# Tracked firefighting robot

**Who needs it**
- Works fire brigades at refineries, tank farms and large stores. Their crews must put water on a fire without standing in the heat or under a failing roof.
- A radio-controlled tracked vehicle carries a powered water monitor to the fire. About 60 a year.

**Water**
- 40 L/s at 8 bar; waterway proof-tested at 12 bar.
- Aim at least 40° to each side and from level to 75° up, from full jet to wide fog.
- Aim holds when power fails.
- At full flow, in any aim, the machine neither tips nor lifts its nose.

**Driving**
- At least 1.3 m/s on the flat.
- Pulls 2.5 kN of charged hose on level concrete.
- Climbs 25° ramps and 150 mm kerbs.
- 2 h of mixed duty per charge, from the brigades' 48 V chargers.

**Size and mass**
- Travelling: at most 1,750 mm long and 950 mm wide, for doors and the carrier vehicle.
- At most 1,150 mm high at any elevation, to work under pipe racks.
- At least 90 mm clear under the body.
- At most 420 kg.

**Surroundings**
- IP65, outdoors, air up to 40 °C, constant spray.
- Radiant heat on nose and top while it works.
- If the stop button is pressed or the radio is lost, the tracks hold and the monitor's water shuts off.

**Must fit**
- Two 65 mm hose couplings at the rear.
- Monitor foot: DN80 PN16 flange, 200 mm across, eight 18 mm holes on a 160 mm circle, so brigades can exchange monitors.
- Nozzle joint: 2.5 inch NH thread.

**Who builds it**
- A small special-vehicle builder that welds and machines.
- No press dies or injection moulds for this product. Cut edges on sheet longer than 300 mm can only be broken by hand.

The designer's answer:

## What the jet does to a light machine

At 8 bar water leaves at √(2 × 800,000 / 1,000) = 40 m/s. At 40 kg/s that is a recoil of 1,600 N. One minute of flow weighs 2,400 kg against a limit of 420, so there is no tank. The robot tows two hoses.

A light machine is worst for the jet and a heavy one for the drives. I plan for 350 kg and size the drives at 420.

- **Tipping:** a level jet 617 mm up makes 1,600 × 0.617 = 987 N m. The weight holds 3,434 N × 0.34 m = 1,168 N m about the last wheels, if the centre of mass lies 340 mm ahead of them.
- **Sliding:** 1,600 / 3,434 needs a grip of 0.47.
- **Ramp:** 420 × 9.81 × sin 25° = 1,741 N.
- **Towing:** 2,500 N.

## Choices that settle the layout

| Question | Chosen | Rejected | Why it loses |
|---|---|---|---|
| Nozzle height | Loop brings the tilt axis down to 617 mm | Tilt axis on top of the riser, at 753 mm | 1,205 N m lifts the nose; at 85° the mouth reaches 1,172 mm |
| Track width | 180 mm | 230 mm | Overall width grows from 860 to about 960 mm |
| Wheel support | Sprung arms, 40 mm of travel | Rigid wheels | A stone puts half the weight, 2,060 N, on one wheel with no give |
| Holding the aim | Self-locking worm | Spur gears with a brake | Two more brakes to seal and supply |

The hull is 420 mm wide because two 112 mm deep reducers stand against its walls with the water valve between them, 32 mm clear on each side. The battery lies low in front and the pipework behind it. Stacking them would raise the monitor.

## Keeping the nose down on springs

Four twin-rim wheels a side straddle the track's guide horns. Each has its own arm and coil-over damper. The front six springs give 132 N/mm, and each carries 1,600 N at its wheel at full lift.

Under a level jet straight ahead the last wheels bear about 1,340 N each, an estimate. Their springs are stiffer: 182 N/mm × 19 mm of preload × 53.5/120 = 1,540 N at the wheel. They stay on their stops, so the hull does not squat and spoil the aim. Panned 45°, one side bears about 2,840 N, with more than 1,540 on its last wheel, which leaves its stop. That squat must be worked out before release and cured with more preload.

The front idler is raised and leads the hull's nose by 19 mm at the height of a 150 mm kerb, so rubber meets the kerb first. A 47 N/mm spring, squeezed 28 mm, pushes it forward with 1,300 N. A sleeve stops recoil after 5 mm.

## Torque at the tracks

A 1.5 kW motor gives 4.8 N m. Through 25:1 at 92 % that is 110 N m, and 220 at peak. The sprocket's pitch radius is 114.6 mm, so both tracks pull 1,920 N rated and 3,840 N at peak. The reducer is rated 250 N m. At 3,000 rpm the track runs 1.44 m/s.

Spring-applied brakes of 8 N m hold 2 × 8 × 25 / 0.1146 = 3,490 N, twice the ramp's load.

With 3.2 kN of belt load on the sprocket, the outer shaft bearing carries 3.2 × 91/32 = 9.1 kN. A 6208 stands about twice that at rest.

## Aiming against 1,600 N

The nozzle's axis crosses both the pan and tilt axes, so recoil puts no torque on either drive. A level jet also passes only 4.5 mm above the middle of the pan bearing. At 85° it presses down 170 mm ahead: 271 N m, or about 8 kN with the thrust, on a crossed roller bearing rated 27.7 kN.

| Axis | Needs | Has |
|---|---|---|
| Pan | Seal and bearing friction, to be measured | 1.5 × 60 × 0.4 = 36 N m, 24°/s |
| Tilt | 6 kg at 0.25 m and 2 kg at 0.415 m: 23 N m | 2.7 × 60 × 0.4 = 65 N m, 11°/s |
| Pattern | About 150 N of O-ring drag, estimated | 400 N |

The worm's lead angle is 4.9°, so it should lock. Both axes share one swivel design. A handwheel turns the tilt worm and a knob the pan worm. A jammed pan motor left at full current for minutes would overheat its bridge, so the controller switches off an axis whose encoder stands still under current for 1 s.

A fixed baffle leaves a 5.2 mm annular gap. A sleeve slides 25 mm to turn its cone into a jet. The barrel's head fills the sleeve's bore, so water has no face to push the sleeve by.

## Pieces at 60 a year

| Family | Material | Process | What it asks of the shape |
|---|---|---|---|
| Hull, deck, covers | S235 | Laser, brake, weld | Bends with an inside radius of one thickness |
| Arms | S355 | Laser, turn, weld | Pivot bored after welding |
| Pins, shafts, hubs | 42CrMo4, C45 | Turning | Shoulders locate the bearings |
| Sprockets | C45 | Laser, drill | Flat plate |
| Wheels, idlers, rollers | 6061-T6 | Turning | A bearing seat from each end |
| Waterway bends | A356 | Sand casting | Flat bends in the parting plane, cored 66 mm, 10 mm wall, coned flange backs |
| Gear housings, foot adapter, nozzle | 6061-T6 | Milling, turning | Worm tunnel bored in one pass |
| Worms, worm wheels | 304, 7075-T6 | Turning, hobbing | Throated wheel, hard anodised |
| Pipework | 304 | Turning, sawing, TIG | Long thread takes up weld error |
| Meter pod | PA12 | Powder printing | Needs no mould |
| Gaskets | EPDM, foam | Laser | Flat |

Tracks, dampers, reducers, motors, valve, breeching, battery and electronics units are bought.

Hands lift the covers by their cut edges, so the edges of long sheets are broken by hand and checked before painting. About 15 m of edge with two corners each, at an estimated 1 m a minute, takes half an hour a machine, which goes into its cost.

## Wet bay, dry bay

A welded bulkhead parts the pipework from battery, drivers and main board. Eleven glands pass the cables. Motors and valve in the wet bay are IP67, and boots cover the terminals on the stern. One cable with supply and CAN rises to the monitor's box, with slack for panning.

Two deck sprinklers cool the top. They are fed ahead of the valve, so they run while the monitor is shut. The stop button cuts contactor, brakes, valve and monitor together: the brakes close, and so does the valve, which is a fail-shut type.

## Putting it together and getting back in

1. Weld the hull; fit lamps and stern fittings.
2. Fit idler slides and idlers, then the arms with wheels and dampers, and the rollers.
3. Fit reducers, shafts and sprockets. Draw the idlers back, lay on the tracks, tension them and close the side plates.
4. Fit drivers, pipework, battery, tray and covers.
5. Lay the adapter and its gasket over the eight studs and bolt the monitor's foot down on them. Add riser and loop with the pan swivel, then the control box, the outlet with the tilt swivel, and the nozzle.

A window in each side plate lets a spanner reach the tension nuts. The monitor lifts off whole. The battery comes out through the hatch, but only after the tray above it.

## Verdict on the brief

| Target | Verdict |
|---|---|
| 60 a year | Suits these processes; not costed |
| 40 L/s at 8 bar | To be tested; bends and valve take some pressure, and the 5.2 mm gap is sized for the full 8 bar, so shims between stem and baffle widen it by what the test shows, 0.87 mm for each millimetre, at some loss of throw |
| 12 bar | Loop wall 1.2 × 33/10 = 4 MPa, and 1.2 × 38/5 = 9 at the riser's spigot, against a yield of about 80 as cast; proof test to do |
| Aim, jet to fog | Aim met: 45° each way, 0 to 85°. With 25 mm of sleeve the fog clears the mouth by only 0.6 mm: to be tested, and the mouth shortened if it touches |
| Aim holds | Met by estimate: the worm locks above a friction of tan 4.9° × cos 20° = 0.08, and 40 % efficiency implies 0.12; to be tested under vibration, and if it creeps the motors need brakes |
| No tipping | Tipping met by estimate, 1,168 against 987 N m straight ahead and 3,434 × 0.312 = 1,071 against 698 sideways at 45°. Nose not yet met: at 45° the squat can lift it until the last springs get more preload. Weigh the first machine. Grip below 0.47 lets it slide toward the crew, so the main board has a tilt and motion sensor that shuts the valve on slopes and at the first slip, and holds the tracks until it is shut, with limits to be tested. Shutting takes 10 s, so nobody may stand behind the machine while it throws water. The tests of these limits and of the baffle gap hold up the machine's release |
| 1.3 m/s | Met: 1.44 |
| 2.5 kN pull | Met on torque: 2,500 N plus the tracks' drag against 3,840 at peak. Two charged hoses hold 6.6 kg of water a metre, which drags with 32.4 N at a guessed friction of 0.5, so the pull passes the rated 1,920 N only between 59 and 77 m, for 12 s at full speed. The tracks' drag lengthens that, so the heat in motors and drivers is to be tested; needs a grip of 0.73, to be tested; if wet concrete gives less, ballast to 420 kg lowers it to 0.61 |
| 25° ramp | Met on torque: 1,741 N against 1,920 rated, with peak torque for the tracks' own drag; that heat and the grip of tan 25° = 0.47 are to be tested; the hose inlets clear its foot by about 30 mm |
| 150 mm kerb | To be tested |
| 2 h, 48 V | 2,880 Wh allows 1,440 W on average; to be tested |
| Length, width | Met: 1,580 and 860 mm |
| Height | Met: 1,036 mm at 85° |
| Ground clearance | Met: 100 mm, drains flush |
| 420 kg | Not shown: 350 kg planned, perhaps 380 built, too near the limit for a guess; add up the pieces before release |
| IP65, 40 °C, radiant heat | To be tested; the sprinklers stand 775 mm behind the nose, which needs its own if it overheats |
| Stop, radio loss | To be tested |
| Hose and nozzle joints | Met: two 65 mm couplings; NH thread 77.9 mm across, 3.387 mm pitch |
| Monitor flange | Met: size and holes match. The water joint is a 70 mm spigot that reaches 20 mm below the deck's top, which a monitor with a plain flange lacks. So a loose adapter, 8.4 mm thick, has the spigot below and a flat gasket face on top, and the machine's own monitor has a plain foot too. Adapter and gasket raise the nozzle by 10 mm, which adds 16 N m of tipping |

Weak spots:
- Panned 45° and level, the mouth stands 30 mm outside the side plates.
- The idler follows the track forward by up to 12 mm as the end wheels rise. Its spring then pushes with less than 800 N instead of 1,300. If the track jumps its sprocket in the kerb test, a longer spring must go in.

design.py (build123d, millimetres) builds the pieces and their assembly, and ends with product, the parts list, where each made piece names the folder of its shop programs. Its other words: bodies: what moves as one, the first standing still; joins: how the copies of a body hold; joints: a tree, each at 0 in the pose drawn; stops: copies that meet at the end of a range; loops: pins that close a linkage; couples: gears, screws, belts and cables; rolls: how it runs on the floor; springs: their two ends; cables: drawn only; order: each copy with the way it comes from, and how far; show: about six seconds of the product at work; along: threaded on before the wire is fixed; yearly: how many are made in a year; spec: the ratings, loads, sizes and flows of such a product; drives: what moves each axis; tools: tool points with their payload. Part 1 of 5:

FILE: design.py
"""Tracked firefighting robot: welded hull, sprung running gear and an electric jet/fog monitor."""

import math

from build123d import *

# The nose is at y = 0 and points to -y; "left" is the robot's own left, at +x.

SIDES = {"left": 1, "right": -1}
BELOW = (Align.CENTER, Align.CENTER, Align.MAX)
ABOVE = (Align.CENTER, Align.CENTER, Align.MIN)
PITCH = {3: 0.5, 4: 0.7, 5: 0.8, 6: 1, 8: 1.25, 10: 1.5, 12: 1.75, 16: 2}
CLEAR = {3: 3.4, 4: 4.5, 5: 5.5, 6: 6.6, 8: 9, 10: 11, 12: 12.5, 16: 16.5}
G14, G14_PITCH = 13.157, 1.337  # pipe thread G1/4
G212, G212_PITCH = 75.184, 2.309  # pipe thread G2 1/2
NH, NH_PITCH = 77.9, 3.387  # hose thread 2.5 inch NH
EDGE_BREAK = 0.3  # on cut edges that a hand meets; long sheets get it by hand before painting, and there it is left out

# ---- Hull
HULL_W, HULL_L = 420, 1340
FLOOR_Z, HULL_TOP = 100, 350
WALL_T, BELLY_T = 6, 4
INSIDE_W = HULL_W - 2 * WALL_T
FLOOR_TOP = FLOOR_Z + BELLY_T
HULL_LINE = [(0, HULL_TOP), (0, 177), (18, 144), (170, FLOOR_Z), (HULL_L, FLOOR_Z), (HULL_L, HULL_TOP)]
TOW_EYE, EYE_D = (HULL_L + 26, 320), 24
LIFT_EYE = (32, 370)
LAMP_D, LAMP_SPAN, LAMP_Z, LAMP_THREAD = 60, 305, 295, 48
DECK_Z, DECK_T, DECK_INSET, BEVEL = 370, 3, 38, 25
OPENING_W, OPENING_INSET = 280, 70
DOUBLER_T, DOUBLER_W = 10, 60  # straps under the suspension's pins: at full stroke 175 MPa in them and 180 in the wall
BULKHEAD_Y, BULKHEAD_TOP_T = 700, 8
POWER_GLANDS = {"battery": (50, 402), "contactor": (61, 436), "charging": (8, 402), "left motor": (131, 436), "right motor": (-131, 436)}  # M20 x 1.5 in the bulkhead: x, z
SIGNAL_GLANDS = {"right brake": (-88, 448), "valve": (-62, 448), "stop": (-36, 448), "monitor": (-10, 448), "left brake": (16, 448), "aerial": (-36, 402)}  # M12 x 1.5
POWER_GLAND_D, SIGNAL_GLAND_D, GLAND_PITCH = 20, 12, 1.5
BAR_W, BAR_T = 40, 12  # floor bars under the battery
BILGE_D, BILGE_PITCH, BILGES = 20, 1.5, [(0, 670), (0, 800)]  # a drain valve in the dry bay and one in the wet bay

# ---- Covers
HOOD_W, HOOD_T, HOOD_INSET = 336, 2, 46
GASKET_T, GASKET_SET = 2, 1.6  # rubber, free and squeezed
FOAM_T, FOAM_SET = 3, 2  # closed-cell foam under the covers
SEAM_T, SEAM_SET, SEAM_W = 6, 4, 12  # and between them
BULKHEAD_SQUEEZE = 1.6  # of the foam between bulkhead and hatch
HOOD_Z = DECK_Z + FOAM_SET
HATCH_LIP_Z, HATCH_KNEE_Y, HATCH_Z = 393, 455, 477
RAISED_FROM, RAISED_TO, RAISED_Z = 720, 1065, 500
REAR_COVER_Z = 460
HATCH_LINE = [(RAISED_FROM - SEAM_SET, HATCH_Z - SEAM_W - 2), (RAISED_FROM - SEAM_SET, HATCH_Z), (HATCH_KNEE_Y, HATCH_Z), (HOOD_INSET, HATCH_LIP_Z), (HOOD_INSET, HOOD_Z)]
END_SCREWS = (-131, 0, 131)
SIDE_SCREWS = [65 + 280 * k for k in range(5)]  # three in the hatch, one in the raised deck, one in the rear cover
COAMING_T, COAMING_H = 8, 20
SEAM_FOOT = DECK_Z + COAMING_H + 0.5
SCREW_Z = DECK_Z + COAMING_H / 2
COAMING_X, COAMING_Y = HOOD_W / 2 - HOOD_T - 1, HOOD_INSET + HOOD_T + 0.1  # the covers have 1 of play a side, which rubber washers fill, and slide together lengthwise
HOOD_HOLE = 10
POD_AT, POD_TURN, POD_W, POD_L, POD_H, POD_LEAN = (90, 535), -22, 72, 96, 74, 50
POD_SCREWS = [(-22, POD_L - 18), (22, POD_L - 18)]
METER_W, METER_H, METER_T = 36, 54, 12
SPRINKLERS = [(-110, 775), (110, 775)]
DECK_GLAND = (115, 1110)

# ---- Tracks and running gear
TRACK_W, TRACK_X, LINKS = 180, 312, 50  # rubber track 180 x 60 x 50
BELT_T, TREAD_H, GROOVE_W, RIDGE_H = 14, 14, 28, 4
HORN_H, HORN_GAP, HORN_T = 20, 24, 16
COG_H, COG_FOOT, COG_TIP = 18, 24, 13  # drive cogs between the horns, with flanks of 17 degrees
MID = TRACK_X - HULL_W / 2  # from the wall to the middle of the track
WHEEL_D, WHEEL_W, RIM_W, WHEEL_CORE = 125, 122, 31, 72  # the horns have 2 of play a side
WHEEL_Z = BELT_T + TREAD_H + WHEEL_D / 2
RING_GRIP = 0.025  # P7 seats for the outer rings that turn, with C3 play; the aluminium grips them up to 60 C, and retaining compound up to 150
WHEEL_YS = (265, 505, 840, 1080)  # under a level jet the ground reaction lies at y = 1028, and the last wheel bears 1340 N
LEADS = (1, 1, -1, -1)  # the front arms lead, the rear ones trail
IDLER, IDLER_D, IDLER_CORE = (90, 232), 194, 100  # the track leads the nose at every height of step that it can climb
IDLER_W, IDLER_HUB = 104, 82  # over the rims, which pass the tension spring, and over the bearings
SPROCKET, SPROCKET_TEETH, SPROCKET_T = (1228, 184), 12, 20  # its motor passes over the nut of the last arm's pin
SPROCKET_R = SPROCKET_TEETH * 60 / (2 * math.pi) - BELT_T / 2
TRACK_WHEELS = [(IDLER, IDLER_D / 2), ((WHEEL_YS[0], WHEEL_Z), WHEEL_D / 2), ((WHEEL_YS[-1], WHEEL_Z), WHEEL_D / 2), (SPROCKET, SPROCKET_R)]
ARM_L, PIVOT_Z, PIVOT_D, ARM_T, ARM_SWING = 120, 134, 20, 5, 18.5
ARM_W, ARM_RIM = WHEEL_W + 4 + 2 * ARM_T, 23
TUBE_D, TUBE_BORE, TUBE_SPIGOT = 35, 23, 32  # the arm crosses the track only at its pivot, 68 above the horns
ARM_REACH, ARM_DROP = math.hypot(ARM_L, PIVOT_Z - WHEEL_Z), math.degrees(math.atan2(PIVOT_Z - WHEEL_Z, ARM_L))
BUSH_D, BUSH_L, PIVOT_SEAL_T, THRUST_T = 26, 25, 4, 2
PIN_COLLAR_D, GREASE_WAY_D, GREASE_HOLE_D, GREASE_Z = 44, 6.8, 3, 135
CRANK_R, CRANK_ANGLE = 60, 117  # the arm's eye for its damper; the lever grows from 54 to 59 as the wheel rises
CLIP_GROOVE_D, CLIP_GROOVE, CLIP_Z = 19, 1.3, -ARM_W / 2 - 0.85  # DIN 471 groove in the damper's pin
DAMPER_L, DAMPER_RISE, DAMPER_D, DAMPER_TUBE, DAMPER_EYES = 190, 20, 38, 126, (20, 34)  # coil-over damper, pinned at both ends
DAMPER_OFFSET, DAMPER_SIDES = 31, (1, -1, 1, -1)  # outboard and inboard in turn, as the middle two cross
SPRING_FROM, SPRING_L, SPRING_BORE, RING_T = 32, 134, 40, 8
SPRING_WIRE, SPRING_COILS, SPRING_FREE = 10, 6, 142  # 132 N/mm: 470 N at the wheel at rest, 1600 at full lift
REAR_WIRE, REAR_COILS, REAR_FREE = 11, 6, 153  # 182 N/mm: the last wheel leaves its stop at 1540 N, so the jet doesn't pitch the hull
ROLLER_D, ROLLER_W, ROLLER_CORE, ROLLER_SHAFT, ROLLER_YS = 80, 104, 36, 17, (390, 1040)
SKIRT_X, SKIRT_T, SKIRT_LIP, SKIRT_FOOT = 422, 3, 21, 18
SKIRT_FRONT, SKIRT_REAR = (140, 313), (1290, 267)  # ends of the top edge
SPAN = SKIRT_X - HULL_W / 2  # from the wall to the side plate
DISC_D, DISC_AT = 176, SPAN - 10  # between the track and the side plate
POST_RELIEF = 5  # counterbore in the idler's axle, for the run-out of the disc post's thread
PAD_T, SLIDE_T, SLIDE_W, SLIDE_ENDS = 5, 13, 120, (-68, 158)  # the fork ends 7 short of the tension nuts
SLIDE_AHEAD, SLIDE_BACK, RECOIL = 25, 45, 5  # 45 of track are taken up; drawn right back, the idler frees 80 to change the track
SLIDE_BOLTS = [(IDLER[0] + y, IDLER[1] + z) for y in (-5, 115) for z in (-40, 40)]  # they stay tight
GUIDE_D, GUIDE_L, GUIDE_FLANGE = 16, SLIDE_T + 0.6, 4
LUG_Y, LUG_T, LUG_W, TENSION_X, TENSION_BOLT = 30, 15, 38, 30, 200  # the head of a 24 spanner turns clear of the wall
TENSION_WIRE, TENSION_D, TENSION_COILS, TENSION_L, TENSION_FREE = 6, 33, 14, 115, 143  # 47 N/mm: 1300 N on the idler, and 780 with the end wheels fully up
TENSION_Y, SLEEVE_FLANGE = IDLER[0] + LUG_Y + LUG_T, 5
BLOCK_Y, BLOCK_T = IDLER[0] + 275, 20
SPANNER_WINDOW = (80, 156, (262, 204))  # in the side plate, for the tension nuts: width, height, middle

# ---- Track drives
DRIVE_PILOT, DRIVE_PCD, DRIVE_FLANGE_T = 92, 120, 12
SHAFT_D, SHAFT_END_D = 40.01, 35  # k5 under the bearings
DRIVE_BEARINGS = (2, 34)  # where the two 6208 begin, from the wall
HUB_FROM, HUB_TO, HUB_D, HUB_PCD = 66, 122, 60, 88
DRIVE_KEYS = (-62, 93)
REDUCER_W, REDUCER_H, REDUCER_L = 112, 140, 100
MOTOR_W, MOTOR_L, BRAKE_L = 104, 170, 50

# ---- Pipework
PIPE_D, PIPE_WALL, PIPE_Z, PIPE_BEND = 76.1, 3, 215, 95  # DN65
VALVE_Y, VALVE_L, VALVE_THREAD = 1160, 140, 22
INLET_Y, TEE_Y = VALVE_Y + VALVE_L / 2 - VALVE_THREAD, 1275
PIPE_DRAINS, DRAIN_BODY, DRAIN_TAIL = (1060, 1250), 20, 18  # one each side of the valve; they open when the pressure falls
HOSE_D, HOSE_BORE, FLOOR_HOLE = 16, 10, 22  # a soft hose leads from each to the floor, and ends flush with it
BACK_NUT_T, INLET_THREAD, INLET_FLATS = 10, 68, 75
BRIDGE_T, BRIDGE_L, PACKING_T, PACKING_H = 6, 230, 5, 16
BRIDGE_SCREWS = (-95, 10, 95)

# ---- Electrics
BATTERY_W, BATTERY_L, BATTERY_H, BATTERY_Y = 260, 400, 200, 410
BATTERY_EARS = [(x, y * (BATTERY_L / 2 + 16)) for y in (-1, 1) for x in (-100, 100)]
TRAY_W, TRAY_L, TRAY_T, TRAY_Y = 306, 300, 5, 480
TRAY_SCREWS = [(x, y) for x in (-146, 146) for y in (-130, 130)]
TRAY_UNITS = {"Converter": (75, -90, 92), "Converter fuse": (75, -30, 68), "Contactor": (75, 20, 68), "Fuse holder": (75, 105, 92),  # x, y, screws apart
              "Receiver": (-75, 30, 76), "Bus bar": (-75, 105, 92), "Charging fuse": (0, 70, 68)}
MAIN_BOARD, MAIN_BOARD_AT = (120, 90), (-72, -75)
MONITOR_BOARD, MONITOR_BOARD_AT = (120, 76), (-8, 0)
BOARD_T, STANDOFF_H = 1.6, 8
MAIN_PLUGS = {"right brake": (-44, 36), "right driver": (-30, 36), "receiver": (-14, 36), "stop": (0, 36), "valve": (13, 36), "left driver": (28, 36), "left brake": (44, 36),
              "contactor": (50, 22), "monitor": (49, 2), "supply": (49, -22), "right lamp": (-44, -36), "left lamp": (-32, -36)}
MONITOR_PLUGS = {"pan": (-46, -12), "tilt": (-26, -12), "pattern": (-11, -12), "pressure": (0, -12), "supply": (16, -12), "button": (52, 2), "pendant": (50, -20), "aerial": (55, 16)}
DRIVERS, DRIVER_SCREWS = [(100, 285), (-100, 285)], [(x, z) for x in (-80, 80) for z in (-35, 35)]
REAR_PANEL = {"stop": (150, 305, 22.3), "isolator": (-140, 300, 59), "socket": (75, 312, 24.3), "aerial": (-65, 312, 12.3)}  # x, z, hole
ISOLATOR_W, ISOLATOR_T, ISOLATOR_SCREWS, ISOLATOR_STUDS = 72, 8, 55, 28

# ---- Monitor
PAN_Y, PAN, ELEVATION = 940, -24, 33
FLANGE_D, FLANGE_T, FLANGE_PCD, FLANGE_HOLE = 200, 20, 160, 18  # flange DN80 PN16, eight M16
ADAPTER_T = 8.4
FOOT_LIFT = ADAPTER_T + GASKET_SET  # adapter and gasket lift the whole monitor by 10; the heights below and those of its cables are given without it
BASE_H, WAIST_D, COLLAR_T = 62, 96, 10  # the waist gives a spanner room at the nuts, which come off under the gear housing
WATERWAY_D, WATERWAY_BORE = 86, 66
TOP_Z, TILT_AHEAD, TILT_Z = 743, 170, 607
RISER_BEND, RISER_OUT, LOOP_BEND, TIGHT_BEND = 80, 88, 104, 52
ELBOW_IN, ELBOW_OUT, ELBOW_FLANGE_T = 65, 88, 17
LOOP_SPAN = math.hypot(TILT_AHEAD, TOP_Z - TILT_Z)
LOOP_LEAN = math.degrees(math.atan2(TOP_Z - TILT_Z, TILT_AHEAD))
BOSS_Y, BOSS_ANGLES = 54, (9, 46)
WELD_SPIGOT_D, WELD_SPIGOT_L, WELD_BEVEL = 76, 8, 3  # the weld fills the groove and is dressed flush; its bead is left out
PORTS = {"gauge": (30, -35), "transmitter": (55, 65)}  # degrees along the upper bend, and round the pipe
PORT_D, PORT_FROM, PORT_L = 24, 35, 38
DRAIN_X, DRAIN_OUT, DRAIN_D = 82, 52, 30
BLEND = 3

# Pan and tilt share one swivel; heights are from its fixed face
SPINDLE_D, SPINDLE_BORE, SPIGOT_L, SWIVEL_L = 70, 60, 12, 63
HOUSING_D, HOUSING_H, HOUSING_PCD, CHAMBER_D = 135, 49, 123, 111
HOUSING_WAIST_D, HOUSING_WAIST, WAIST_RUN_OUT = 122, (8, 30), 25  # the studs lie open in it
STUDS = range(0, 360, 36)
SHORT_STUDS = (72, 108)  # over the worm; the others pass through the housing
LONG_STUDS = [angle for angle in STUDS if angle not in SHORT_STUDS]
STUD_TOP, WEEP_D = 64, 3
STOP_ANGLES, STOP_R, STOP_D, STOP_L, STOP_TOP = (234, 342), 59.5, 10, 40, 76  # two dowels in the housing
FINGER_D, FINGER_L, FINGER_FROM, FINGER_Z = 8, 24, 41, 7.5  # and one in the rim of the elbow's flange, which meets them
SWING = (STOP_ANGLES[1] - STOP_ANGLES[0]) / 2 - math.degrees(math.asin((STOP_D + FINGER_D) / 2 / STOP_R))  # 45.3 each way
TILT_MIDDLE = 44  # the controller keeps to 45 each way and to 0 ... 85
RING_Z, RING_W, RING_D = 34, 13, 100  # crossed roller bearing 70 x 100 x 13
CAP_T, NIP, REGISTER_D, REGISTER_H = 6, 0.15, CHAMBER_D - 0.1, 3  # the cap meets the split ring before it meets the housing
CAP_TOP = HOUSING_H + NIP + CAP_T
NECK_D, NECK_SEAL, NECK_GROOVE_D = 78, 52, 74.2  # O-ring 74 x 2.5 keeps the weather out
NOSE_D, NOSE_L, NOSE_GROOVE_D = 67.6, 19, 63.8
LINER_BORE, LINER_D, LINER_L, LINER_TOP = 68, 74, 16, -4  # O-rings 64 x 2.5 turn in a stainless liner
SPINDLE_PITCH, LOCK_NUT_D, LOCK_NUT_T, LOCK_NUT_ROOM = 2, 92, 15, 96  # self-locking bearing nut M70 x 2; the thread runs two pitches past its friction ring
JOINT_D, JOINT_T, JOINT_PCD = 106, 7, 91
CORD, CORD_GROOVE, GROOVE_D = 2.5, 3.3, 66  # O-rings 66 x 2.5
NOSE_SEALS = (-9, -14.5)
MODULE, TEETH, HELIX, CENTRES, FACE_W, BACKLASH = 1.75, 60, 4.9, 63, 14, 0.15
WHEEL_PITCH_R = MODULE * TEETH / math.cos(math.radians(HELIX)) / 2
WHEEL_OUTSIDE_D, WHEEL_HUB_D, WHEEL_BORE, WHEEL_KEYWAY = 109.7, 81, SPINDLE_D + 0.06, 6.03
WORM_PITCH_R = CENTRES - WHEEL_PITCH_R
THROAT_R, THROAT_W = WORM_PITCH_R - MODULE, 11  # the teeth wrap the worm and bear along 17 mm of line or more: 285 MPa at 65 N m, 355 at 100
HOB_R, GASH_STOCK = WORM_PITCH_R + 1.25 * MODULE, 0.45
LEAD = 2 * math.pi * WHEEL_PITCH_R / TEETH
WORM_Z, WORM_D, WORM_ROOT, WORM_L, WORM_TIP = 23, 24, 16.2, 36, 1.35
WORM_SEAT, WORM_END, STUB_D, WORM_SLOPE, WORM_NECK = 44, 84, 8, 6, 15.5
WORM_CHAMFER = (WORM_D - WORM_NECK) / 2  # 45 degrees to below the root, so that the thread runs out blunt
TUNNEL_D, TUNNEL_END, TUNNEL_TOP, END_CAP_SCREWS = 28, 60, 87, 26
LANTERN_D, LANTERN_L, LANTERN_SCREWS, MOTOR_PLATE_T = 60, 41, 36, 6
MOTOR_FACE = TUNNEL_END + LANTERN_L + MOTOR_PLATE_T
COUPLING_L, SET_SCREW, FLAT_L = 30, 7.5, 14
COVER_FROM, COVER_STEP, COVER_TO, COVER_W, COVER_END_D, COVER_SCREW = 64, 128, 254, 72, 54, 72
COVER_CABLE, CABLE_BUSH_D, STUB_SEAL_D, STUB_SEAL_T = 117, 8, 16, 5
COVER_SEAL, COVER_SEAL_D, COVER_CORD, COVER_GROOVE = 80, 58, 1.5, 2.1  # O-ring 58 x 1.5
HANDWHEEL_D, HANDWHEEL_AT, HANDLE_ANGLE = 160, 322, 270

# Nozzle; lengths are from the tilt axis
NIPPLE_END, SPIDER_D, SPIDER_T = 122, 73, 10
SPIDER_AT = NIPPLE_END + 2.5
BARREL_FROM, NECK_FROM, COLLAR_FROM, COLLAR_TO, BARREL_D, COLLAR_D, COLLAR_FLATS = 98, 134, 158, 180, 80, 96, 90
HEAD_FROM, HEAD_TO, HEAD_D, HEAD_THREAD, HEAD_PITCH, BARREL_TO = 358, 382, 100, 72, 1.5, 373  # the head fills the sleeve's bore, so the water has no face to push the sleeve by
WIPER, HEAD_SEAL, SLIDING_GROOVE = 250, 376, 4.4  # greased O-rings, squeezed 12 %
KEY_SLOT_W, KEY_SLOT_DEPTH, VENT_D = 5.4, 3.5, 4  # the rod's screw keys the sleeve
SLEEVE_RINGS, SLEEVE_RING_W, SLEEVE_RING_DEPTH = (232, 286), 1.5, 0.8
STROKE, MOUTH, MOUTH_D, SLEEVE_D, BELL_D = 25, 415, 130, 90, 118
BAFFLE_D, BAFFLE_FOOT, BAFFLE_TOP, STEM_D = 84, 26, 406, 18
LIP_D, LIP_SLOPE, BAFFLE_LIFT = 76, 30, 6  # a gap of 5.2 all round passes 40 L/s at 8 bar as a cone of 120 degrees
ACTUATOR_OUT, ACTUATOR_EYES = 68, (169, 346)

# Control box
BOX_W, BOX_H, BOX_T, BOX_WALL, BOX_AT, BACK_T = 172, 108, 40, 3, (38, 829), 6
LID_T, LID_POCKET, GLAND_Z, FITTING_Z = 12, (134, 96), 22, 27
BOX_SCREWS = [(x, y) for x in (-77, 77) for y in (-45, 45)]
BOX_GLANDS = (-42, -10)
BOX_SIDE = {"aerial": (27, 6.7), "button": (3, 16.25), "socket": (-21, 16.25)}  # height, hole

# ---- Frames
TURRET = Pos(0, PAN_Y, FOOT_LIFT) * Rot(0, 0, PAN)
PAN_FACE = RAISED_Z + BASE_H
RISER_H = TOP_Z - PAN_FACE - SWIVEL_L
RISER = TURRET * Pos(0, 0, PAN_FACE + SWIVEL_L)
RISER_BOSSES = [(RISER_BEND * (1 - math.cos(math.radians(a))), RISER_H - RISER_BEND * (1 - math.sin(math.radians(a)))) for a in BOSS_ANGLES]
LOOP = TURRET * Pos(RISER_OUT, 0, TOP_Z) * Rot(180 + LOOP_LEAN, 0, 0)
LOOP_END = ELBOW_IN + SWIVEL_L - RISER_OUT
TILT = TURRET * Location(Plane((ELBOW_IN + SWIVEL_L, -TILT_AHEAD, TILT_Z), x_dir=(0, -1, 0), z_dir=(-1, 0, 0)))
FIXED = [Pos(0, PAN_Y, PAN_FACE + FOOT_LIFT) * Rot(0, 0, 90), TILT * Rot(0, 0, -WORM_SLOPE)]  # pan, tilt
SPINDLES = [TURRET * Pos(0, 0, PAN_FACE), TILT * Rot(0, 0, ELEVATION)]
TUNNEL = Location(Plane((0, CENTRES, WORM_Z), x_dir=(0, 1, 0), z_dir=(1, 0, 0)))
TUNNELS = [frame * TUNNEL for frame in FIXED]
WORMS = [frame * Rot(0, 0, TEETH * turn) for frame, turn in zip(TUNNELS, (PAN - 90, ELEVATION + WORM_SLOPE))]
OUTLET = SPINDLES[1] * Pos(0, 0, SWIVEL_L)
NOZZLE = OUTLET * Location(Plane((0, 0, ELBOW_IN), x_dir=(0, 0, 1), z_dir=(1, 0, 0)))
BOX = TURRET * Location(Plane((BOX_AT[0], -BOSS_Y - BACK_T, BOX_AT[1]), x_dir=(1, 0, 0), z_dir=(0, -1, 0)))
POD = Pos(*POD_AT, HATCH_Z) * Rot(0, 0, POD_TURN)
POD_FACE = Pos(0, POD_LEAN / 2, POD_H / 2) * Rot(math.degrees(math.atan2(POD_H, POD_LEAN)), 0, 0)
POD_LEAD = POD * Pos(0, POD_LEAN)
COVER_LEAD = Location(Plane((COVER_W / 2, 0, COVER_CABLE), z_dir=(1, 0, 0)))
TRAY = Pos(0, TRAY_Y, DECK_Z + TRAY_T)


# ---- Sketches and features that many pieces use
def outline(points, plane=Plane.XY):
    """A face through (x, y) corners; a third number rounds that corner or, if negative, chamfers it."""
    spots, corners = [Vector(*p[:2]) for p in points], []
    for k, (spot, point) in enumerate(zip(spots, points)):
        size = point[2] if len(point) > 2 else 0
        back, on = (spots[k - 1] - spot).normalized(), (spots[(k + 1) % len(spots)] - spot).normalized()
        angle = math.radians(back.get_angle(on)) / 2
        if size > 0:
            corners.append([spot + back * size / math.tan(angle), spot + (back + on).normalized() * size * (1 / math.sin(angle) - 1), spot + on * size / math.tan(angle)])
        else:
            corners.append([spot - back * size, spot - on * size] if size else [spot])
    edges = []
    for corner, following in zip(corners, corners[1:] + corners[:1]):
        if len(corner) > 1:
            edges.append((Edge.make_three_point_arc if len(corner) == 3 else Edge.make_line)(*corner))
        if (following[0] - corner[-1]).length > 1e-6:
            edges.append(Edge.make_line(corner[-1], following[0]))
    return plane * Face(Wire(edges))


def both_sides(points):
    """The corners of one side, and their mirror images in x."""
    return points + [(-x, *rest) for x, *rest in points[::-1]]


def half(points):
    """Half section of a round piece, as (diameter, z) corners."""
    return outline([(p[0] / 2, *p[1:]) for p in points], Plane.XZ)


def ring(bore, outside, start, end, edge=0):
    return half([(bore, start, -edge * bool(bore)), (outside, start, -edge), (outside, end, -edge), (bore, end, -edge * bool(bore))])


def strip(points, t, plane, radius=None):
    """Section of bent sheet that lies to the left of the line; the inside radius is one thickness unless it is given."""
    spots, radius = [Vector(*p) for p in points], radius or t
    ways = [(b - a).normalized() for a, b in zip(spots, spots[1:])]
    near, far = [], []
    for spot, a, b in zip(spots, ways[:1] + ways, ways + ways[-1:]):
        turn = a.cross(b).Z
        other = spot + Vector(-a.Y - b.Y, a.X + b.X) * t / (1 + a.dot(b))
        radii = (0, 0) if abs(turn) < 1e-9 else (radius + t, radius) if turn > 0 else (radius, radius + t)
        near.append((spot.X, spot.Y, radii[0]))
        far.append((other.X, other.Y, radii[1]))
    return outline(near + far[::-1], plane)


def flange(middle, outward, normal, width, t, angle, points):
    """Folds a flange away from a sheet's outer face; points give its outline from the end of the bend."""
    edge = Plane(middle, x_dir=Vector(outward).cross(Vector(normal)), z_dir=normal)
    hinge = Axis(edge.origin - edge.z_dir * 2 * t, -edge.x_dir)
    revolve(outline([(-width / 2, 0), (width / 2, 0), (width / 2, -t), (-width / 2, -t)], Plane(middle, x_dir=edge.x_dir, z_dir=-edge.y_dir)), hinge, angle)
    extrude(outline([(width / 2, 0), *points, (-width / 2, 0)], edge).rotate(hinge, angle), t, dir=-edge.z_dir.rotate(hinge, angle))


def sink(d, depth):
    Cylinder(d / 2, depth, align=BELOW, mode=Mode.SUBTRACT)


def blind(d, depth):
    """A hole that ends in the drill's point."""
    add(Solid.revolve(half([(0, 0), (d, 0), (d, -depth), (0, -depth - 0.3 * d)]), 360, Axis.Z), mode=Mode.SUBTRACT)


def tapped_hole(d, depth, pitch=None):
    """Section of a blind tapped hole below z = 0, with the tap drill's run-on and point."""
    pitch = pitch or PITCH[d]
    core, floor = d - pitch, depth + 2.5 * pitch
    return [(d, 0), (d, -depth), (core, -depth), (core, -floor), (0, -floor - 0.3 * core)]


def tap(d, depth, pitch=None):
    add(Solid.revolve(half([(0, 0), *tapped_hole(d, depth, pitch)]), 360, Axis.Z), mode=Mode.SUBTRACT)


def countersink(d):
    add(Solid.make_cone(0, 1.12 * d, 1.12 * d, Plane.XY.offset(-1.12 * d)), mode=Mode.SUBTRACT)


def groove(d, bottom, z, width=CORD_GROOVE):
    revolve(ring(bottom, d + 1, z - width / 2, z + width / 2), Axis.Z, mode=Mode.SUBTRACT)


def tommy_hole(d, z):
    """A bar through it holds a round pin while its nut is tightened."""
    with along([(0, z)]):
        Hole(d / 2)


def hexagon(across, start, height, mode=Mode.ADD):
    corner = across / math.sqrt(3)
    extrude(outline([polar(corner, 60 * k) for k in range(6)], Plane.XY.offset(start)), height, dir=(0, 0, 1), mode=mode)


def polar(radius, angle):
    return radius * math.cos(math.radians(angle)), radius * math.sin(math.radians(angle))


def circle(diameter, count, start=0):
    return [polar(diameter / 2, start + 360 * k / count) for k in range(count)]


def square(side):
    return [(x * side / 2, y * side / 2) for x in (-1, 1) for y in (-1, 1)]


def at(point, way, x_dir=None):
    """A place whose z axis points along way."""
    return Location(Plane(point, x_dir=x_dir, z_dir=way))


def across(spots, x=0):
    """Places for holes that run along x, at (y, z)."""
    return Locations(*[at((x, *spot), (1, 0, 0)) for spot in spots])


def along(spots, y=0):
    """Places for holes that run along y, at (x, z)."""
    return Locations(*[at((x, y, z), (0, 1, 0)) for x, z in spots])


def board_holes(size, middle=(0, 0)):
    return [(middle[0] + x * (size[0] / 2 - 5), middle[1] + y * (size[1] / 2 - 5)) for x in (-1, 1) for y in (-1, 1)]


def track_line(offset):
    """The closed line round the wheels, so far outside the track's running face, in (y, z)."""
    normals = []
    for (a, r), (b, s) in zip(TRACK_WHEELS, TRACK_WHEELS[1:] + TRACK_WHEELS[:1]):
        run = Vector(*b) - Vector(*a)
        normals.append(run.normalized().rotate(Axis.Z, -math.degrees(math.acos((r - s) / run.length))))
    arcs = [[Vector(*c) + n * (r + offset) for n in (a, Vector(a.Y - b.Y, b.X - a.X).normalized() * -1, b)] for (c, r), a, b in zip(TRACK_WHEELS, normals[-1:] + normals, normals)]
    return [edge for arc, following in zip(arcs, arcs[1:] + arcs[:1]) for edge in (Edge.make_three_point_arc(*arc), Edge.make_line(arc[2], following[0]))]


def track_links():
    """A place on the pitch line for each half link: x across the track, y along it, z outward."""
    line = Wire(track_line(BELT_T / 2))
    places = []
    for k in range(2 * LINKS):
        spot, way = line.position_at(k / (2 * LINKS)), line.tangent_at(k / (2 * LINKS))
        places.append(at((0, spot.X, spot.Y), (0, way.Y, -way.X), (1, 0, 0)))
    return places


TOP_RUN = track_line(0)[-1]
ROLLERS = [(y, round((TOP_RUN @ 0).Y + (y - (TOP_RUN @ 0).X) * (TOP_RUN % 0).Y / (TOP_RUN % 0).X - ROLLER_D / 2 - 0.1, 1)) for y in ROLLER_YS]
PIVOTS = [(y + lead * ARM_L, PIVOT_Z) for y, lead in zip(WHEEL_YS, LEADS)]
CRANK = polar(CRANK_R, CRANK_ANGLE)
DAMPER_TOP = Vector(*polar(CRANK_R, CRANK_ANGLE + ARM_DROP)) + Vector(*polar(DAMPER_L, DAMPER_RISE))
DAMPER_SHUT = DAMPER_TOP - Vector(*polar(CRANK_R, CRANK_ANGLE + ARM_DROP - ARM_SWING))
DAMPER_STROKE, DAMPER_SWING = DAMPER_L - DAMPER_SHUT.length, math.degrees(math.atan2(DAMPER_SHUT.Y, DAMPER_SHUT.X)) - DAMPER_RISE + ARM_SWING
DAMPER_TOPS = [(y + lead * DAMPER_TOP.X, z + DAMPER_TOP.Y) for (y, z), lead in zip(PIVOTS, LEADS)]
DRIVE_BOLTS, HUB_BOLTS = circle(DRIVE_PCD, 6, 30), circle(HUB_PCD, 4, 45)
FLANGE_BOLTS, JOINT_BOLTS = circle(FLANGE_PCD, 8, 22.5), circle(JOINT_PCD, 6, 30)
SKIRT_SCREWS = PIVOTS + DAMPER_TOPS + ROLLERS


# ---- Hull
def make_belly():
    with BuildPart() as belly:
        extrude(strip(HULL_LINE, BELLY_T, Plane.YZ), INSIDE_W / 2, both=True)
        with Locations(*[at((x * LAMP_SPAN / 2, 0, LAMP_Z), (0, -1, 0)) for x in (-1, 1)]):
            sink(LAMP_THREAD + 0.5, BELLY_T)
        x, z, _ = REAR_PANEL["isolator"]
        for x, z, d in [*REAR_PANEL.values(), (0, PIPE_Z, 79), *[(x + a, z + b, CLEAR[5]) for a, b in square(ISOLATOR_SCREWS)]]:
            with along([(x, z)], HULL_L):
                sink(d, BELLY_T)
        for d, spots in [(BILGE_D, BILGES), (FLOOR_HOLE, [(0, y) for y in PIPE_DRAINS])]:
            with Locations(*[(*spot, FLOOR_TOP) for spot in spots]):
                sink(d, BELLY_T)
    return belly.part


def make_side_wall():
    top, front, chin, keel, stern, _ = HULL_LINE
    tip, under = TOW_EYE[0] + 24, TOW_EYE[1] - 26
    with BuildPart() as wall:
        extrude(outline([top, *[(*p, 2 * BELLY_T) for p in (front, chin, keel, stern)], (HULL_L, under - 40, 20), (tip, under, 24), (tip, HULL_TOP, 24)], Plane.YZ), WALL_T, dir=(1, 0, 0))
        for d, spots in [(EYE_D, [TOW_EYE]), (CLEAR[16], PIVOTS + DAMPER_TOPS), (CLEAR[12], ROLLERS),
                         (CLEAR[10], SLIDE_BOLTS + [(SPROCKET[0] + y, SPROCKET[1] + z) for y, z in DRIVE_BOLTS]), (DRIVE_PILOT + 0.3, [SPROCKET])]:
            with across(spots):
                Hole(d / 2)
    return wall.part


def make_wall_doubler():  # welded on all round; its straps join each arm's pivot to its damper's head, the heads in pairs and the middle two pivots
    straps = [*zip(PIVOTS, DAMPER_TOPS), *zip(DAMPER_TOPS[:2], DAMPER_TOPS[2:]), PIVOTS[1:3]]
    with BuildPart() as doubler:
        with BuildSketch(Plane.YZ) as plan:
            for a, b in straps:
                SlotCenterPoint((Vector(a) + Vector(b)) / 2, b, DOUBLER_W)
            fillet([v for v in plan.vertices() if min((Vector(v) - Vector(pin)).length for pin in PIVOTS + DAMPER_TOPS) > DOUBLER_W / 2 + 0.1], 12)
            with Locations(*PIVOTS, *DAMPER_TOPS):
                Circle(CLEAR[16] / 2, mode=Mode.SUBTRACT)
        extrude(amount=DOUBLER_T)
    return doubler.part


def make_deck():  # its mitres are welded shut; the beads are left out
    setback = 2 * DECK_T * math.tan(math.radians(BEVEL / 2))
    width, length = HULL_W - 2 * DECK_INSET - 2 * setback, HULL_L - 2 * DECK_INSET - 2 * setback
    slant = (DECK_INSET - 1) / math.cos(math.radians(BEVEL)) - setback
    flare, mitre = slant * math.cos(math.radians(BEVEL)), DECK_T * math.sin(math.radians(BEVEL)) - 0.15
    with BuildPart() as deck:
        with BuildSketch():
            Rectangle(width, length)
            RectangleRounded(OPENING_W, HULL_L - 2 * OPENING_INSET, 12, mode=Mode.SUBTRACT)
        extrude(amount=-DECK_T)
        for way, out, side in [((1, 0, 0), width, length), ((-1, 0, 0), width, length), ((0, 1, 0), length, width), ((0, -1, 0), length, width)]:
            edge = side / 2 + mitre
            flange(Vector(way) * out / 2, way, (0, 0, 1), side, DECK_T, BEVEL, [(edge, 0), (edge + flare, slant), (-edge - flare, slant), (-edge, 0)])  # mitred bevel
        with Locations(*[(x, TRAY_Y + y - HULL_L / 2) for x, y in TRAY_SCREWS]):
            Hole(CLEAR[4] / 2)
    return deck.part


def coaming_strip(start, end):
    with Locations((0, (start + end) / 2)):
        Box(COAMING_T, end - start, COAMING_H)
    with across([(y, 0) for y in SIDE_SCREWS if start < y < end]):
        Hole(8 / 2)


def make_hatch_coaming():  # welded on the inside
    with BuildPart() as coaming:
        coaming_strip(COAMING_Y + COAMING_T, BULKHEAD_Y - BULKHEAD_TOP_T)
    return coaming.part


def make_coaming_side():  # welded on the inside
    with BuildPart() as coaming:
        coaming_strip(BULKHEAD_Y, HULL_L - COAMING_Y - COAMING_T)
        with across([(PAN_Y + y, 0) for y in BRIDGE_SCREWS], COAMING_T / 2):
            Hole(CLEAR[6] / 2)
            countersink(6)
    return coaming.part


def make_coaming_end():
    with BuildPart() as coaming:
        Box(2 * COAMING_X, COAMING_T, COAMING_H)
        with along([(x, 0) for x in END_SCREWS]):
            Hole(8 / 2)
    return coaming.part


def make_bulkhead():  # welded to floor, walls and deck, it keeps the pipework's bay from the electrics
    side, tongue, under = INSIDE_W / 2, OPENING_W / 2 - 0.3, DECK_Z - DECK_T
    knee = HULL_W / 2 - DECK_INSET - DECK_T * math.tan(math.radians(BEVEL / 2))
    edge = [(side, FLOOR_TOP), (side, under - (side - knee) * math.tan(math.radians(BEVEL))), (knee, under, DECK_T), (tongue, under), (tongue, DECK_Z)]
    with BuildPart() as bulkhead:
        extrude(outline(both_sides(edge), Plane.XZ), BELLY_T, dir=(0, -1, 0))
        with along([(x + a, z + b) for x, z in DRIVERS for a, b in DRIVER_SCREWS]):
            Hole(4 / 2)
    return bulkhead.part


BULKHEAD_CORNER = (HOOD_W / 2 - HOOD_T - SEAM_SET, HATCH_Z - HOOD_T - SEAM_SET, 4)


def make_bulkhead_top():  # carries the bulkhead on up to the hatch; every cable passes it in a gland
    with BuildPart() as plate:
        extrude(outline(both_sides([(BULKHEAD_CORNER[0], DECK_Z), BULKHEAD_CORNER]), Plane.XZ), BULKHEAD_TOP_T, dir=(0, -1, 0))
        for d, glands in ((POWER_GLAND_D, POWER_GLANDS), (SIGNAL_GLAND_D, SIGNAL_GLANDS)):
            with along(glands.values()):
                Hole(d / 2)
    return plate.part


def make_floor_bar():
    with BuildPart() as bar:
        Box(BATTERY_W - 20, BAR_W, BAR_T, align=ABOVE)
        with Locations(*[(x, 0) for x, _ in BATTERY_EARS[:2]]):
            Hole(8 / 2)
    return bar.part


def make_nose_plate():
    """Doubles the wall under the idler's slide, and ends in the lifting eye."""
    (y, z), low, high = LIFT_EYE, IDLER[1] - SLIDE_W / 2, IDLER[1] + SLIDE_W / 2
    window, _, (nuts, _) = SPANNER_WINDOW
    waist, rear, tail = nuts + window / 2 + 15, BLOCK_Y + BLOCK_T + 8, LUG_W / 2 + 6
    with BuildPart() as plate:
        extrude(outline([(y - 24, z + 24, 24), (y - 24, 256, 3), (-8, 256, 10), (-8, 232, 10), (y - 24, 232, 3), (y - 24, low, 10), (waist, low, 10), (waist, IDLER[1] - tail, 10),
                         (rear, IDLER[1] - tail, 6), (rear, IDLER[1] + tail, 6), (waist, IDLER[1] + tail, 10), (waist, high, 10), (y + 60, high, 20), (y + 24, z - 20, 20), (y + 24, z + 24, 24)], Plane.YZ), PAD_T, dir=(1, 0, 0))
        with across([LIFT_EYE]):
            Hole(EYE_D / 2)
        with across(SLIDE_BOLTS):
            Hole(CLEAR[10] / 2)
        with BuildSketch(Plane.YZ):
            with Locations((nuts, IDLER[1])):
                RectangleRounded(window, LUG_W - 4, 5)  # room for the spanner's jaws
        extrude(amount=PAD_T, mode=Mode.SUBTRACT)
    return plate.part


def lug_outline():
    top = TENSION_X - PAD_T + TENSION_D / 2
    return outline([(0, -LUG_W / 2), (top, -LUG_W / 2, 4), (top, LUG_W / 2, 4), (0, LUG_W / 2)], Plane.XZ)


def make_tension_block():
    with BuildPart() as block:
        extrude(lug_outline(), BLOCK_T / 2, both=True)
        with along([(TENSION_X - PAD_T, 0)]):
            Hole(16 / 2)
    return block.part


def flange_holes(middle):
    with Locations(middle):
        Hole(80 / 2)
        with Locations(*FLANGE_BOLTS):
            Hole(FLANGE_HOLE / 2)


def make_bridge():  # carries the monitor
    side, top = COAMING_X - COAMING_T - PACKING_T, RAISED_Z - HOOD_T
    with BuildPart() as bridge:
        extrude(strip([(side, DECK_Z), (side, top), (-side, top), (-side, DECK_Z)], BRIDGE_T, Plane.XZ), BRIDGE_L / 2, both=True)
        flange_holes((0, 0, top))
        with across([(y, SCREW_Z) for y in BRIDGE_SCREWS]):
            Hole(6 / 2)
    return bridge.part


def make_packing():  # its thickness is chosen to suit the gap; it leaves room for the coaming's weld
    with BuildPart() as packing:
        with Locations((0, 0, -COAMING_H / 2 + 4)):
            Box(PACKING_T, BRIDGE_L, PACKING_H, align=ABOVE)
        with across([(y, 0) for y in BRIDGE_SCREWS]):
            Hole(CLEAR[6] / 2)
    return packing.part


# ---- Covers
def make_hood_gasket():
    with BuildPart() as gasket:
        with BuildSketch():
            RectangleRounded(HOOD_W + 4, HULL_L - 2 * HOOD_INSET + 4, 3)
            Rectangle(2 * COAMING_X, HULL_L - 2 * COAMING_Y, mode=Mode.SUBTRACT)
        extrude(amount=FOAM_T)
    return gasket.part


def seam_gasket(top):
    """An arch on the raised deck's end wall; the next cover's edge presses into it. It stands on the coaming, and its tails reach the hood gasket."""
    outside, inside, tail, foot = HOOD_W / 2 + 1, HOOD_W / 2 - SEAM_W, COAMING_X - 0.4, DECK_Z + COAMING_H - 1
    side = [(inside, top - SEAM_W, 5), (inside, foot), (tail, foot), (tail, HOOD_Z), (outside, HOOD_Z), (outside, top + 1)]
    with BuildPart() as gasket:
        extrude(outline(both_sides(side), Plane.XZ), SEAM_T, dir=(0, -1, 0))
    return gasket.part


def make_front_seam_gasket():
    return seam_gasket(HATCH_Z)


def make_rear_seam_gasket():
    return seam_gasket(REAR_COVER_Z)


def make_bulkhead_gasket():  # on the bulkhead's edge; the hatch's top and cheeks squeeze it
    x, z, _ = BULKHEAD_CORNER
    width, step = SEAM_SET + BULKHEAD_SQUEEZE, COAMING_X + 0.4
    with BuildPart() as gasket:
        extrude(outline(both_sides([BULKHEAD_CORNER, (x, DECK_Z), (step, DECK_Z), (step, HOOD_Z), (x + width, HOOD_Z), (x + width, z + width)]), Plane.XZ), SEAM_T / 2, both=True)
    return gasket.part


def make_hatch_top():
    with BuildPart() as top:
        extrude(strip(HATCH_LINE, HOOD_T, Plane.YZ), HOOD_W / 2 - HOOD_T, both=True)
        with Locations(*[at((x, HOOD_INSET, SCREW_Z), (0, -1, 0)) for x in END_SCREWS]):
            sink(HOOD_HOLE, HOOD_T)
        with Locations(*[POD * Pos(*spot) for spot in POD_SCREWS]):
            sink(4.5, HOOD_T)
        with Locations(POD_LEAD):
            sink(CABLE_BUSH_D, HOOD_T)
    return top.part


def make_hatch_cheek():
    _, rear, knee, lip, foot = HATCH_LINE
    with BuildPart() as cheek:
        extrude(outline([*[(*p, 2 * HOOD_T) for p in (rear, knee, lip)], foot, (rear[0], HOOD_Z)], Plane.YZ), HOOD_T, dir=(1, 0, 0))
        with across([(y, SCREW_Z) for y in SIDE_SCREWS[:3]]):
            Hole(HOOD_HOLE / 2)
    return cheek.part


def skirt_of_cover(middle, outward, width, depth, closed, toe=0):
    """A cover's wall; it widens into the corners that are closed, seen from outside, and its toes reach on under an end wall."""
    low = depth - 2 * HOOD_T
    edges = []
    for shut in closed:
        wide, flush = width / 2 + (HOOD_T - 0.2) * shut, width / 2 + 2 * HOOD_T
        edges.append([(wide, HOOD_T), (wide, low - toe), (flush, low - toe), (flush, low)] if toe else [(wide, HOOD_T), (wide, low)])
    flange(middle, outward, (0, 0, 1), width, HOOD_T, 90, edges[0] + [(-x, y) for x, y in edges[1][::-1]])


def end_wall(middle, outward, width, top):
    """An arch that backs the seam's gasket and lets the cables pass."""
    outside, inside, foot, crown = HOOD_W / 2, HOOD_W / 2 - SEAM_W - 4, RAISED_Z - 2 * HOOD_T - SEAM_FOOT, RAISED_Z - 2 * HOOD_T - top + SEAM_W + 2
    flange(middle, outward, (0, 0, 1), width, HOOD_T, 90, [(outside, HOOD_T), (outside, foot), (inside, foot), (inside, crown, 5), (-inside, crown, 5), (-inside, foot), (-outside, foot), (-outside, HOOD_T)])


def make_raised_deck():  # its corners are welded shut; the beads are left out
    width, front, rear = HOOD_W - 4 * HOOD_T, RAISED_FROM + 2 * HOOD_T, RAISED_TO - 2 * HOOD_T
    middle = (front + rear) / 2
    with BuildPart() as deck:
        with Locations((0, middle, RAISED_Z)):
            Box(width, rear - front, HOOD_T, align=BELOW)
        for side in SIDES.values():
            skirt_of_cover((side * width / 2, middle, RAISED_Z), (side, 0, 0), rear - front, RAISED_Z - HOOD_Z, (1, 1), SEAM_FOOT - HOOD_Z - 0.2)
        end_wall((0, front, RAISED_Z), (0, -1, 0), width, HATCH_Z)
        end_wall((0, rear, RAISED_Z), (0, 1, 0), width, REAR_COVER_Z)
        flange_holes((0, PAN_Y, RAISED_Z))
        with Locations(*[(*spot, RAISED_Z) for spot in SPRINKLERS]):
            Hole(13.5 / 2)
        with across([(SIDE_SCREWS[3], SCREW_Z)]):
            Hole(HOOD_HOLE / 2)
    return deck.part


def make_rear_cover():  # its corners are welded shut too
    width, front, rear = HOOD_W - 4 * HOOD_T, RAISED_TO + SEAM_SET, HULL_L - HOOD_INSET - 2 * HOOD_T
    middle, depth = (front + rear) / 2, REAR_COVER_Z - HOOD_Z
    with BuildPart() as cover:
        with Locations((0, middle, REAR_COVER_Z)):
            Box(width, rear - front, HOOD_T, align=BELOW)
        for side in SIDES.values():
            skirt_of_cover((side * width / 2, middle, REAR_COVER_Z), (side, 0, 0), rear - front, depth, (side < 0, side > 0))
        skirt_of_cover((0, rear, REAR_COVER_Z), (0, 1, 0), width, depth, (1, 1))
        with Locations((*DECK_GLAND, REAR_COVER_Z)):
            Hole(20.5 / 2)
        with across([(SIDE_SCREWS[4], SCREW_Z)]):
            Hole(HOOD_HOLE / 2)
        with along([(x, SCREW_Z) for x in END_SCREWS], rear):
            Hole(HOOD_HOLE / 2)
    return cover.part


def make_meter_pod():
    with BuildPart() as pod:
        extrude(outline([(0, 0), (POD_L, 0), (POD_LEAN + 5, POD_H, 2), (POD_LEAN, POD_H, 2)], Plane.YZ), POD_W / 2, both=True)
        with Locations(POD_FACE):
            Box(METER_W + 0.4, METER_H + 0.4, METER_T, align=BELOW, mode=Mode.SUBTRACT)
        extrude(outline([(20, 0), (POD_L - 28, 0), (POD_L - 28, 28), (POD_LEAN, 54), (20, 10)], Plane.YZ), METER_W / 2 - 4, both=True, mode=Mode.SUBTRACT)  # room for the lead
        extrude(outline([(22, 0), (POD_L - 26, 0), (POD_L - 26, 38), (POD_LEAN + 8, 54)], Plane.YZ), POD_W / 2 - 3, both=True, mode=Mode.SUBTRACT)
        with Locations(*[at((*spot, 0), (0, 0, -1)) for spot in POD_SCREWS]):
            sink(3.1, 16)
    return pod.part


def make_side_plate_left():
    (front, high), (rear, low) = SKIRT_FRONT, SKIRT_REAR
    bend, face = 2 * SKIRT_T, SKIRT_T
    top, foot = Vector(0, rear - front, low - high), FLOOR_Z + bend
    with BuildPart() as plate:
        extrude(outline([(front, high - bend), (front, foot), (rear, foot), (rear + 36, foot + 44, 20), (rear + 36, low - 50, 20), (rear, low - bend)], Plane.YZ), SKIRT_T, dir=(1, 0, 0))
        middle = (front + rear) / 2
        flange((face, middle, (high + low) / 2 - bend), top.normalized().rotate(Axis.X, 90), (1, 0, 0), top.length, SKIRT_T, 78, [(x * top.length / 2, SKIRT_LIP - 5) for x in (1, -1)])
        flange((face, middle, foot), (0, 0, -1), (1, 0, 0), rear - front, SKIRT_T, 90, [(x * (rear - front) / 2, SKIRT_FOOT - bend) for x in (1, -1)])
        with Locations(*[at((face, *spot), (1, 0, 0)) for spot in SKIRT_SCREWS]):
            sink(CLEAR[8], SKIRT_T)
        with BuildSketch(Plane.YZ):
            with Locations(SPANNER_WINDOW[2]):
                RectangleRounded(*SPANNER_WINDOW[:2], 15)
        extrude(amount=SKIRT_T, mode=Mode.SUBTRACT)
    return plate.part


def make_side_plate_right():
    with BuildPart() as plate:
        add(make_side_plate_left())
        mirror(about=Plane.YZ, mode=Mode.REPLACE)
    return plate.part


def make_idler_disc():
    with BuildPart() as disc:
        Cylinder(DISC_D / 2, SKIRT_T, align=ABOVE)
        Hole(CLEAR[10] / 2)
    return disc.part

# ---- Running gear; round pieces have z = 0 on the hull's wall, or in the middle of the track
def make_track():
    block = [(GROOVE_W / 2, -18), (31, -16), (32, -3), (58, 6), (TRACK_W / 2, -14), (TRACK_W / 2, -46), (58, -27), (32, -35), (31, -46), (GROOVE_W / 2, -48)]
    band = lambda offset: Plane.YZ * Face(Wire(track_line(offset)))
    with BuildPart() as lug:
        extrude(outline([(x, y + 22) for x, y in block]), BELT_T / 2 + TREAD_H, dir=(0, 0, 1))
    with BuildPart() as core:  # steel core with its drive cog and two guide horns
        for x in (-1, 1):
            extrude(outline([(-14, 0), (-13, -BELT_T / 2), (-5, -BELT_T / 2 - HORN_H), (5, -BELT_T / 2 - HORN_H), (13, -BELT_T / 2), (14, 0)], Plane.YZ.offset(x * HORN_GAP / 2)), HORN_T, dir=(x, 0, 0))
        foot, tip = -BELT_T / 2, -BELT_T / 2 - COG_H
        extrude(outline([(-COG_FOOT / 2, 0), (-COG_FOOT / 2, foot), (-COG_TIP / 2, tip, 3), (COG_TIP / 2, tip, 3), (COG_FOOT / 2, foot), (COG_FOOT / 2, 0)], Plane.YZ), HORN_GAP / 2, both=True)
        extrude(outline([(-12, 0), (-6, BELT_T / 2 + RIDGE_H), (6, BELT_T / 2 + RIDGE_H), (12, 0)], Plane.YZ), GROOVE_W / 2 - 2, both=True)  # ridge in the groove
    links = track_links()
    with BuildPart() as track:
        add([place * Rot(0, 0, 180 * (k % 2)) * lug.part for k, place in enumerate(links)])
        extrude(band(BELT_T + TREAD_H), TRACK_W, both=True, mode=Mode.INTERSECT)
        extrude(band(BELT_T) - band(0), TRACK_W / 2, both=True)
        add([place * core.part for place in links[::2]])
    return track.part


def spool(outside, core, width=WHEEL_W):
    """Corners of a twin-rim wheel's tread, which straddles the guide horns."""
    inner = WHEEL_W / 2 - RIM_W
    return [(outside, -width / 2, -2), (outside, -inner, -0.4), (core, -inner), (core, inner), (outside, inner, -0.4), (outside, width / 2, -2)]


def make_road_wheel():
    end, seat, bore = WHEEL_W / 2, WHEEL_W / 2 - 14, 47 - RING_GRIP
    with BuildPart() as wheel:
        revolve(half([(bore, -end, -0.8), *spool(WHEEL_D, WHEEL_CORE), (bore, end, -0.8), (bore, seat), (41, seat), (41, -seat), (bore, -seat)]), Axis.Z)  # two 6204
    return wheel.part


def make_wheel_axle():
    end, seat = ARM_W / 2 - ARM_T, WHEEL_W / 2 - 14
    with BuildPart() as axle:
        revolve(half([(0, -end), (20, -end, -0.8), (20, -seat), (26, -seat), (26, seat), (20, seat), (20, end, -0.8), (0, end)]), Axis.Z)
        with Locations(at((0, 0, end), (0, 0, 1)), at((0, 0, -end), (0, 0, -1))):
            tap(10, 18)
    return axle.part


def make_swing_arm():  # one of an arm's two branches; the axle lies on -y
    holes = [(TUBE_SPIGOT + 0.3, (0, 0)), (PIVOT_D, CRANK), (10.5, (-ARM_REACH, 0))]
    with BuildPart() as arm:
        with BuildSketch(Plane.YZ):
            add(outline([centre for _, centre in holes]))
            offset(amount=ARM_RIM)
        extrude(amount=ARM_T)
        for d, centre in holes:
            with across([centre]):
                Hole(d / 2)
    return arm.part


def make_arm_tube():  # the branches are welded against its shoulders; it holds grease between the bushes
    end, shoulder, seat = ARM_W / 2, ARM_W / 2 - ARM_T, ARM_W / 2 - PIVOT_SEAL_T - BUSH_L
    side = [(TUBE_D, shoulder), (TUBE_SPIGOT, shoulder), (TUBE_SPIGOT, end, -0.5), (BUSH_D, end, -0.5), (BUSH_D, seat), (TUBE_BORE, seat)]
    with BuildPart() as tube:
        revolve(half([(p[0], -p[1], *p[2:]) for p in side[::-1]] + side), Axis.Z)
    return tube.part


def make_arm_pin():  # carries the damper's foot
    end, journal = ARM_W / 2, PIVOT_D - 0.08
    with BuildPart() as pin:
        revolve(half([(0, -end - 4.2), (journal, -end - 4.2, -0.8), (journal, end), (27, end), (27, end + 4, -0.8), (0, end + 4)]), Axis.Z)
        groove(PIVOT_D, CLIP_GROOVE_D, CLIP_Z, CLIP_GROOVE)
    return pin.part


def damper_spacer(length):
    with BuildPart() as spacer:
        revolve(ring(PIVOT_D + 0.2, 28, 0, length, 0.4), Axis.Z)
    return spacer.part


SPACERS = [ARM_W / 2 - ARM_T - DAMPER_EYES[0] / 2 - 0.2 + k * DAMPER_OFFSET for k in (-1, 1)]


def make_short_spacer():
    return damper_spacer(SPACERS[0])


def make_long_spacer():
    return damper_spacer(SPACERS[1])


def coil(outside, wire, length):
    with BuildPart() as spring:
        revolve(ring(outside - 2 * wire, outside, 0, length), Axis.Z)
    return spring.part


def make_spring():
    return coil(SPRING_BORE + 2 * SPRING_WIRE, SPRING_WIRE, SPRING_L)


def make_rear_spring():
    return coil(SPRING_BORE + 2 * REAR_WIRE, REAR_WIRE, SPRING_L)


def make_tension_spring():
    return coil(TENSION_D, TENSION_WIRE, TENSION_L)


def make_pivot_bush():
    with BuildPart() as bush:
        revolve(ring(PIVOT_D + 0.04, BUSH_D + 0.04, 0, BUSH_L, 0.5), Axis.Z)  # the bore closes by as much as the press
    return bush.part
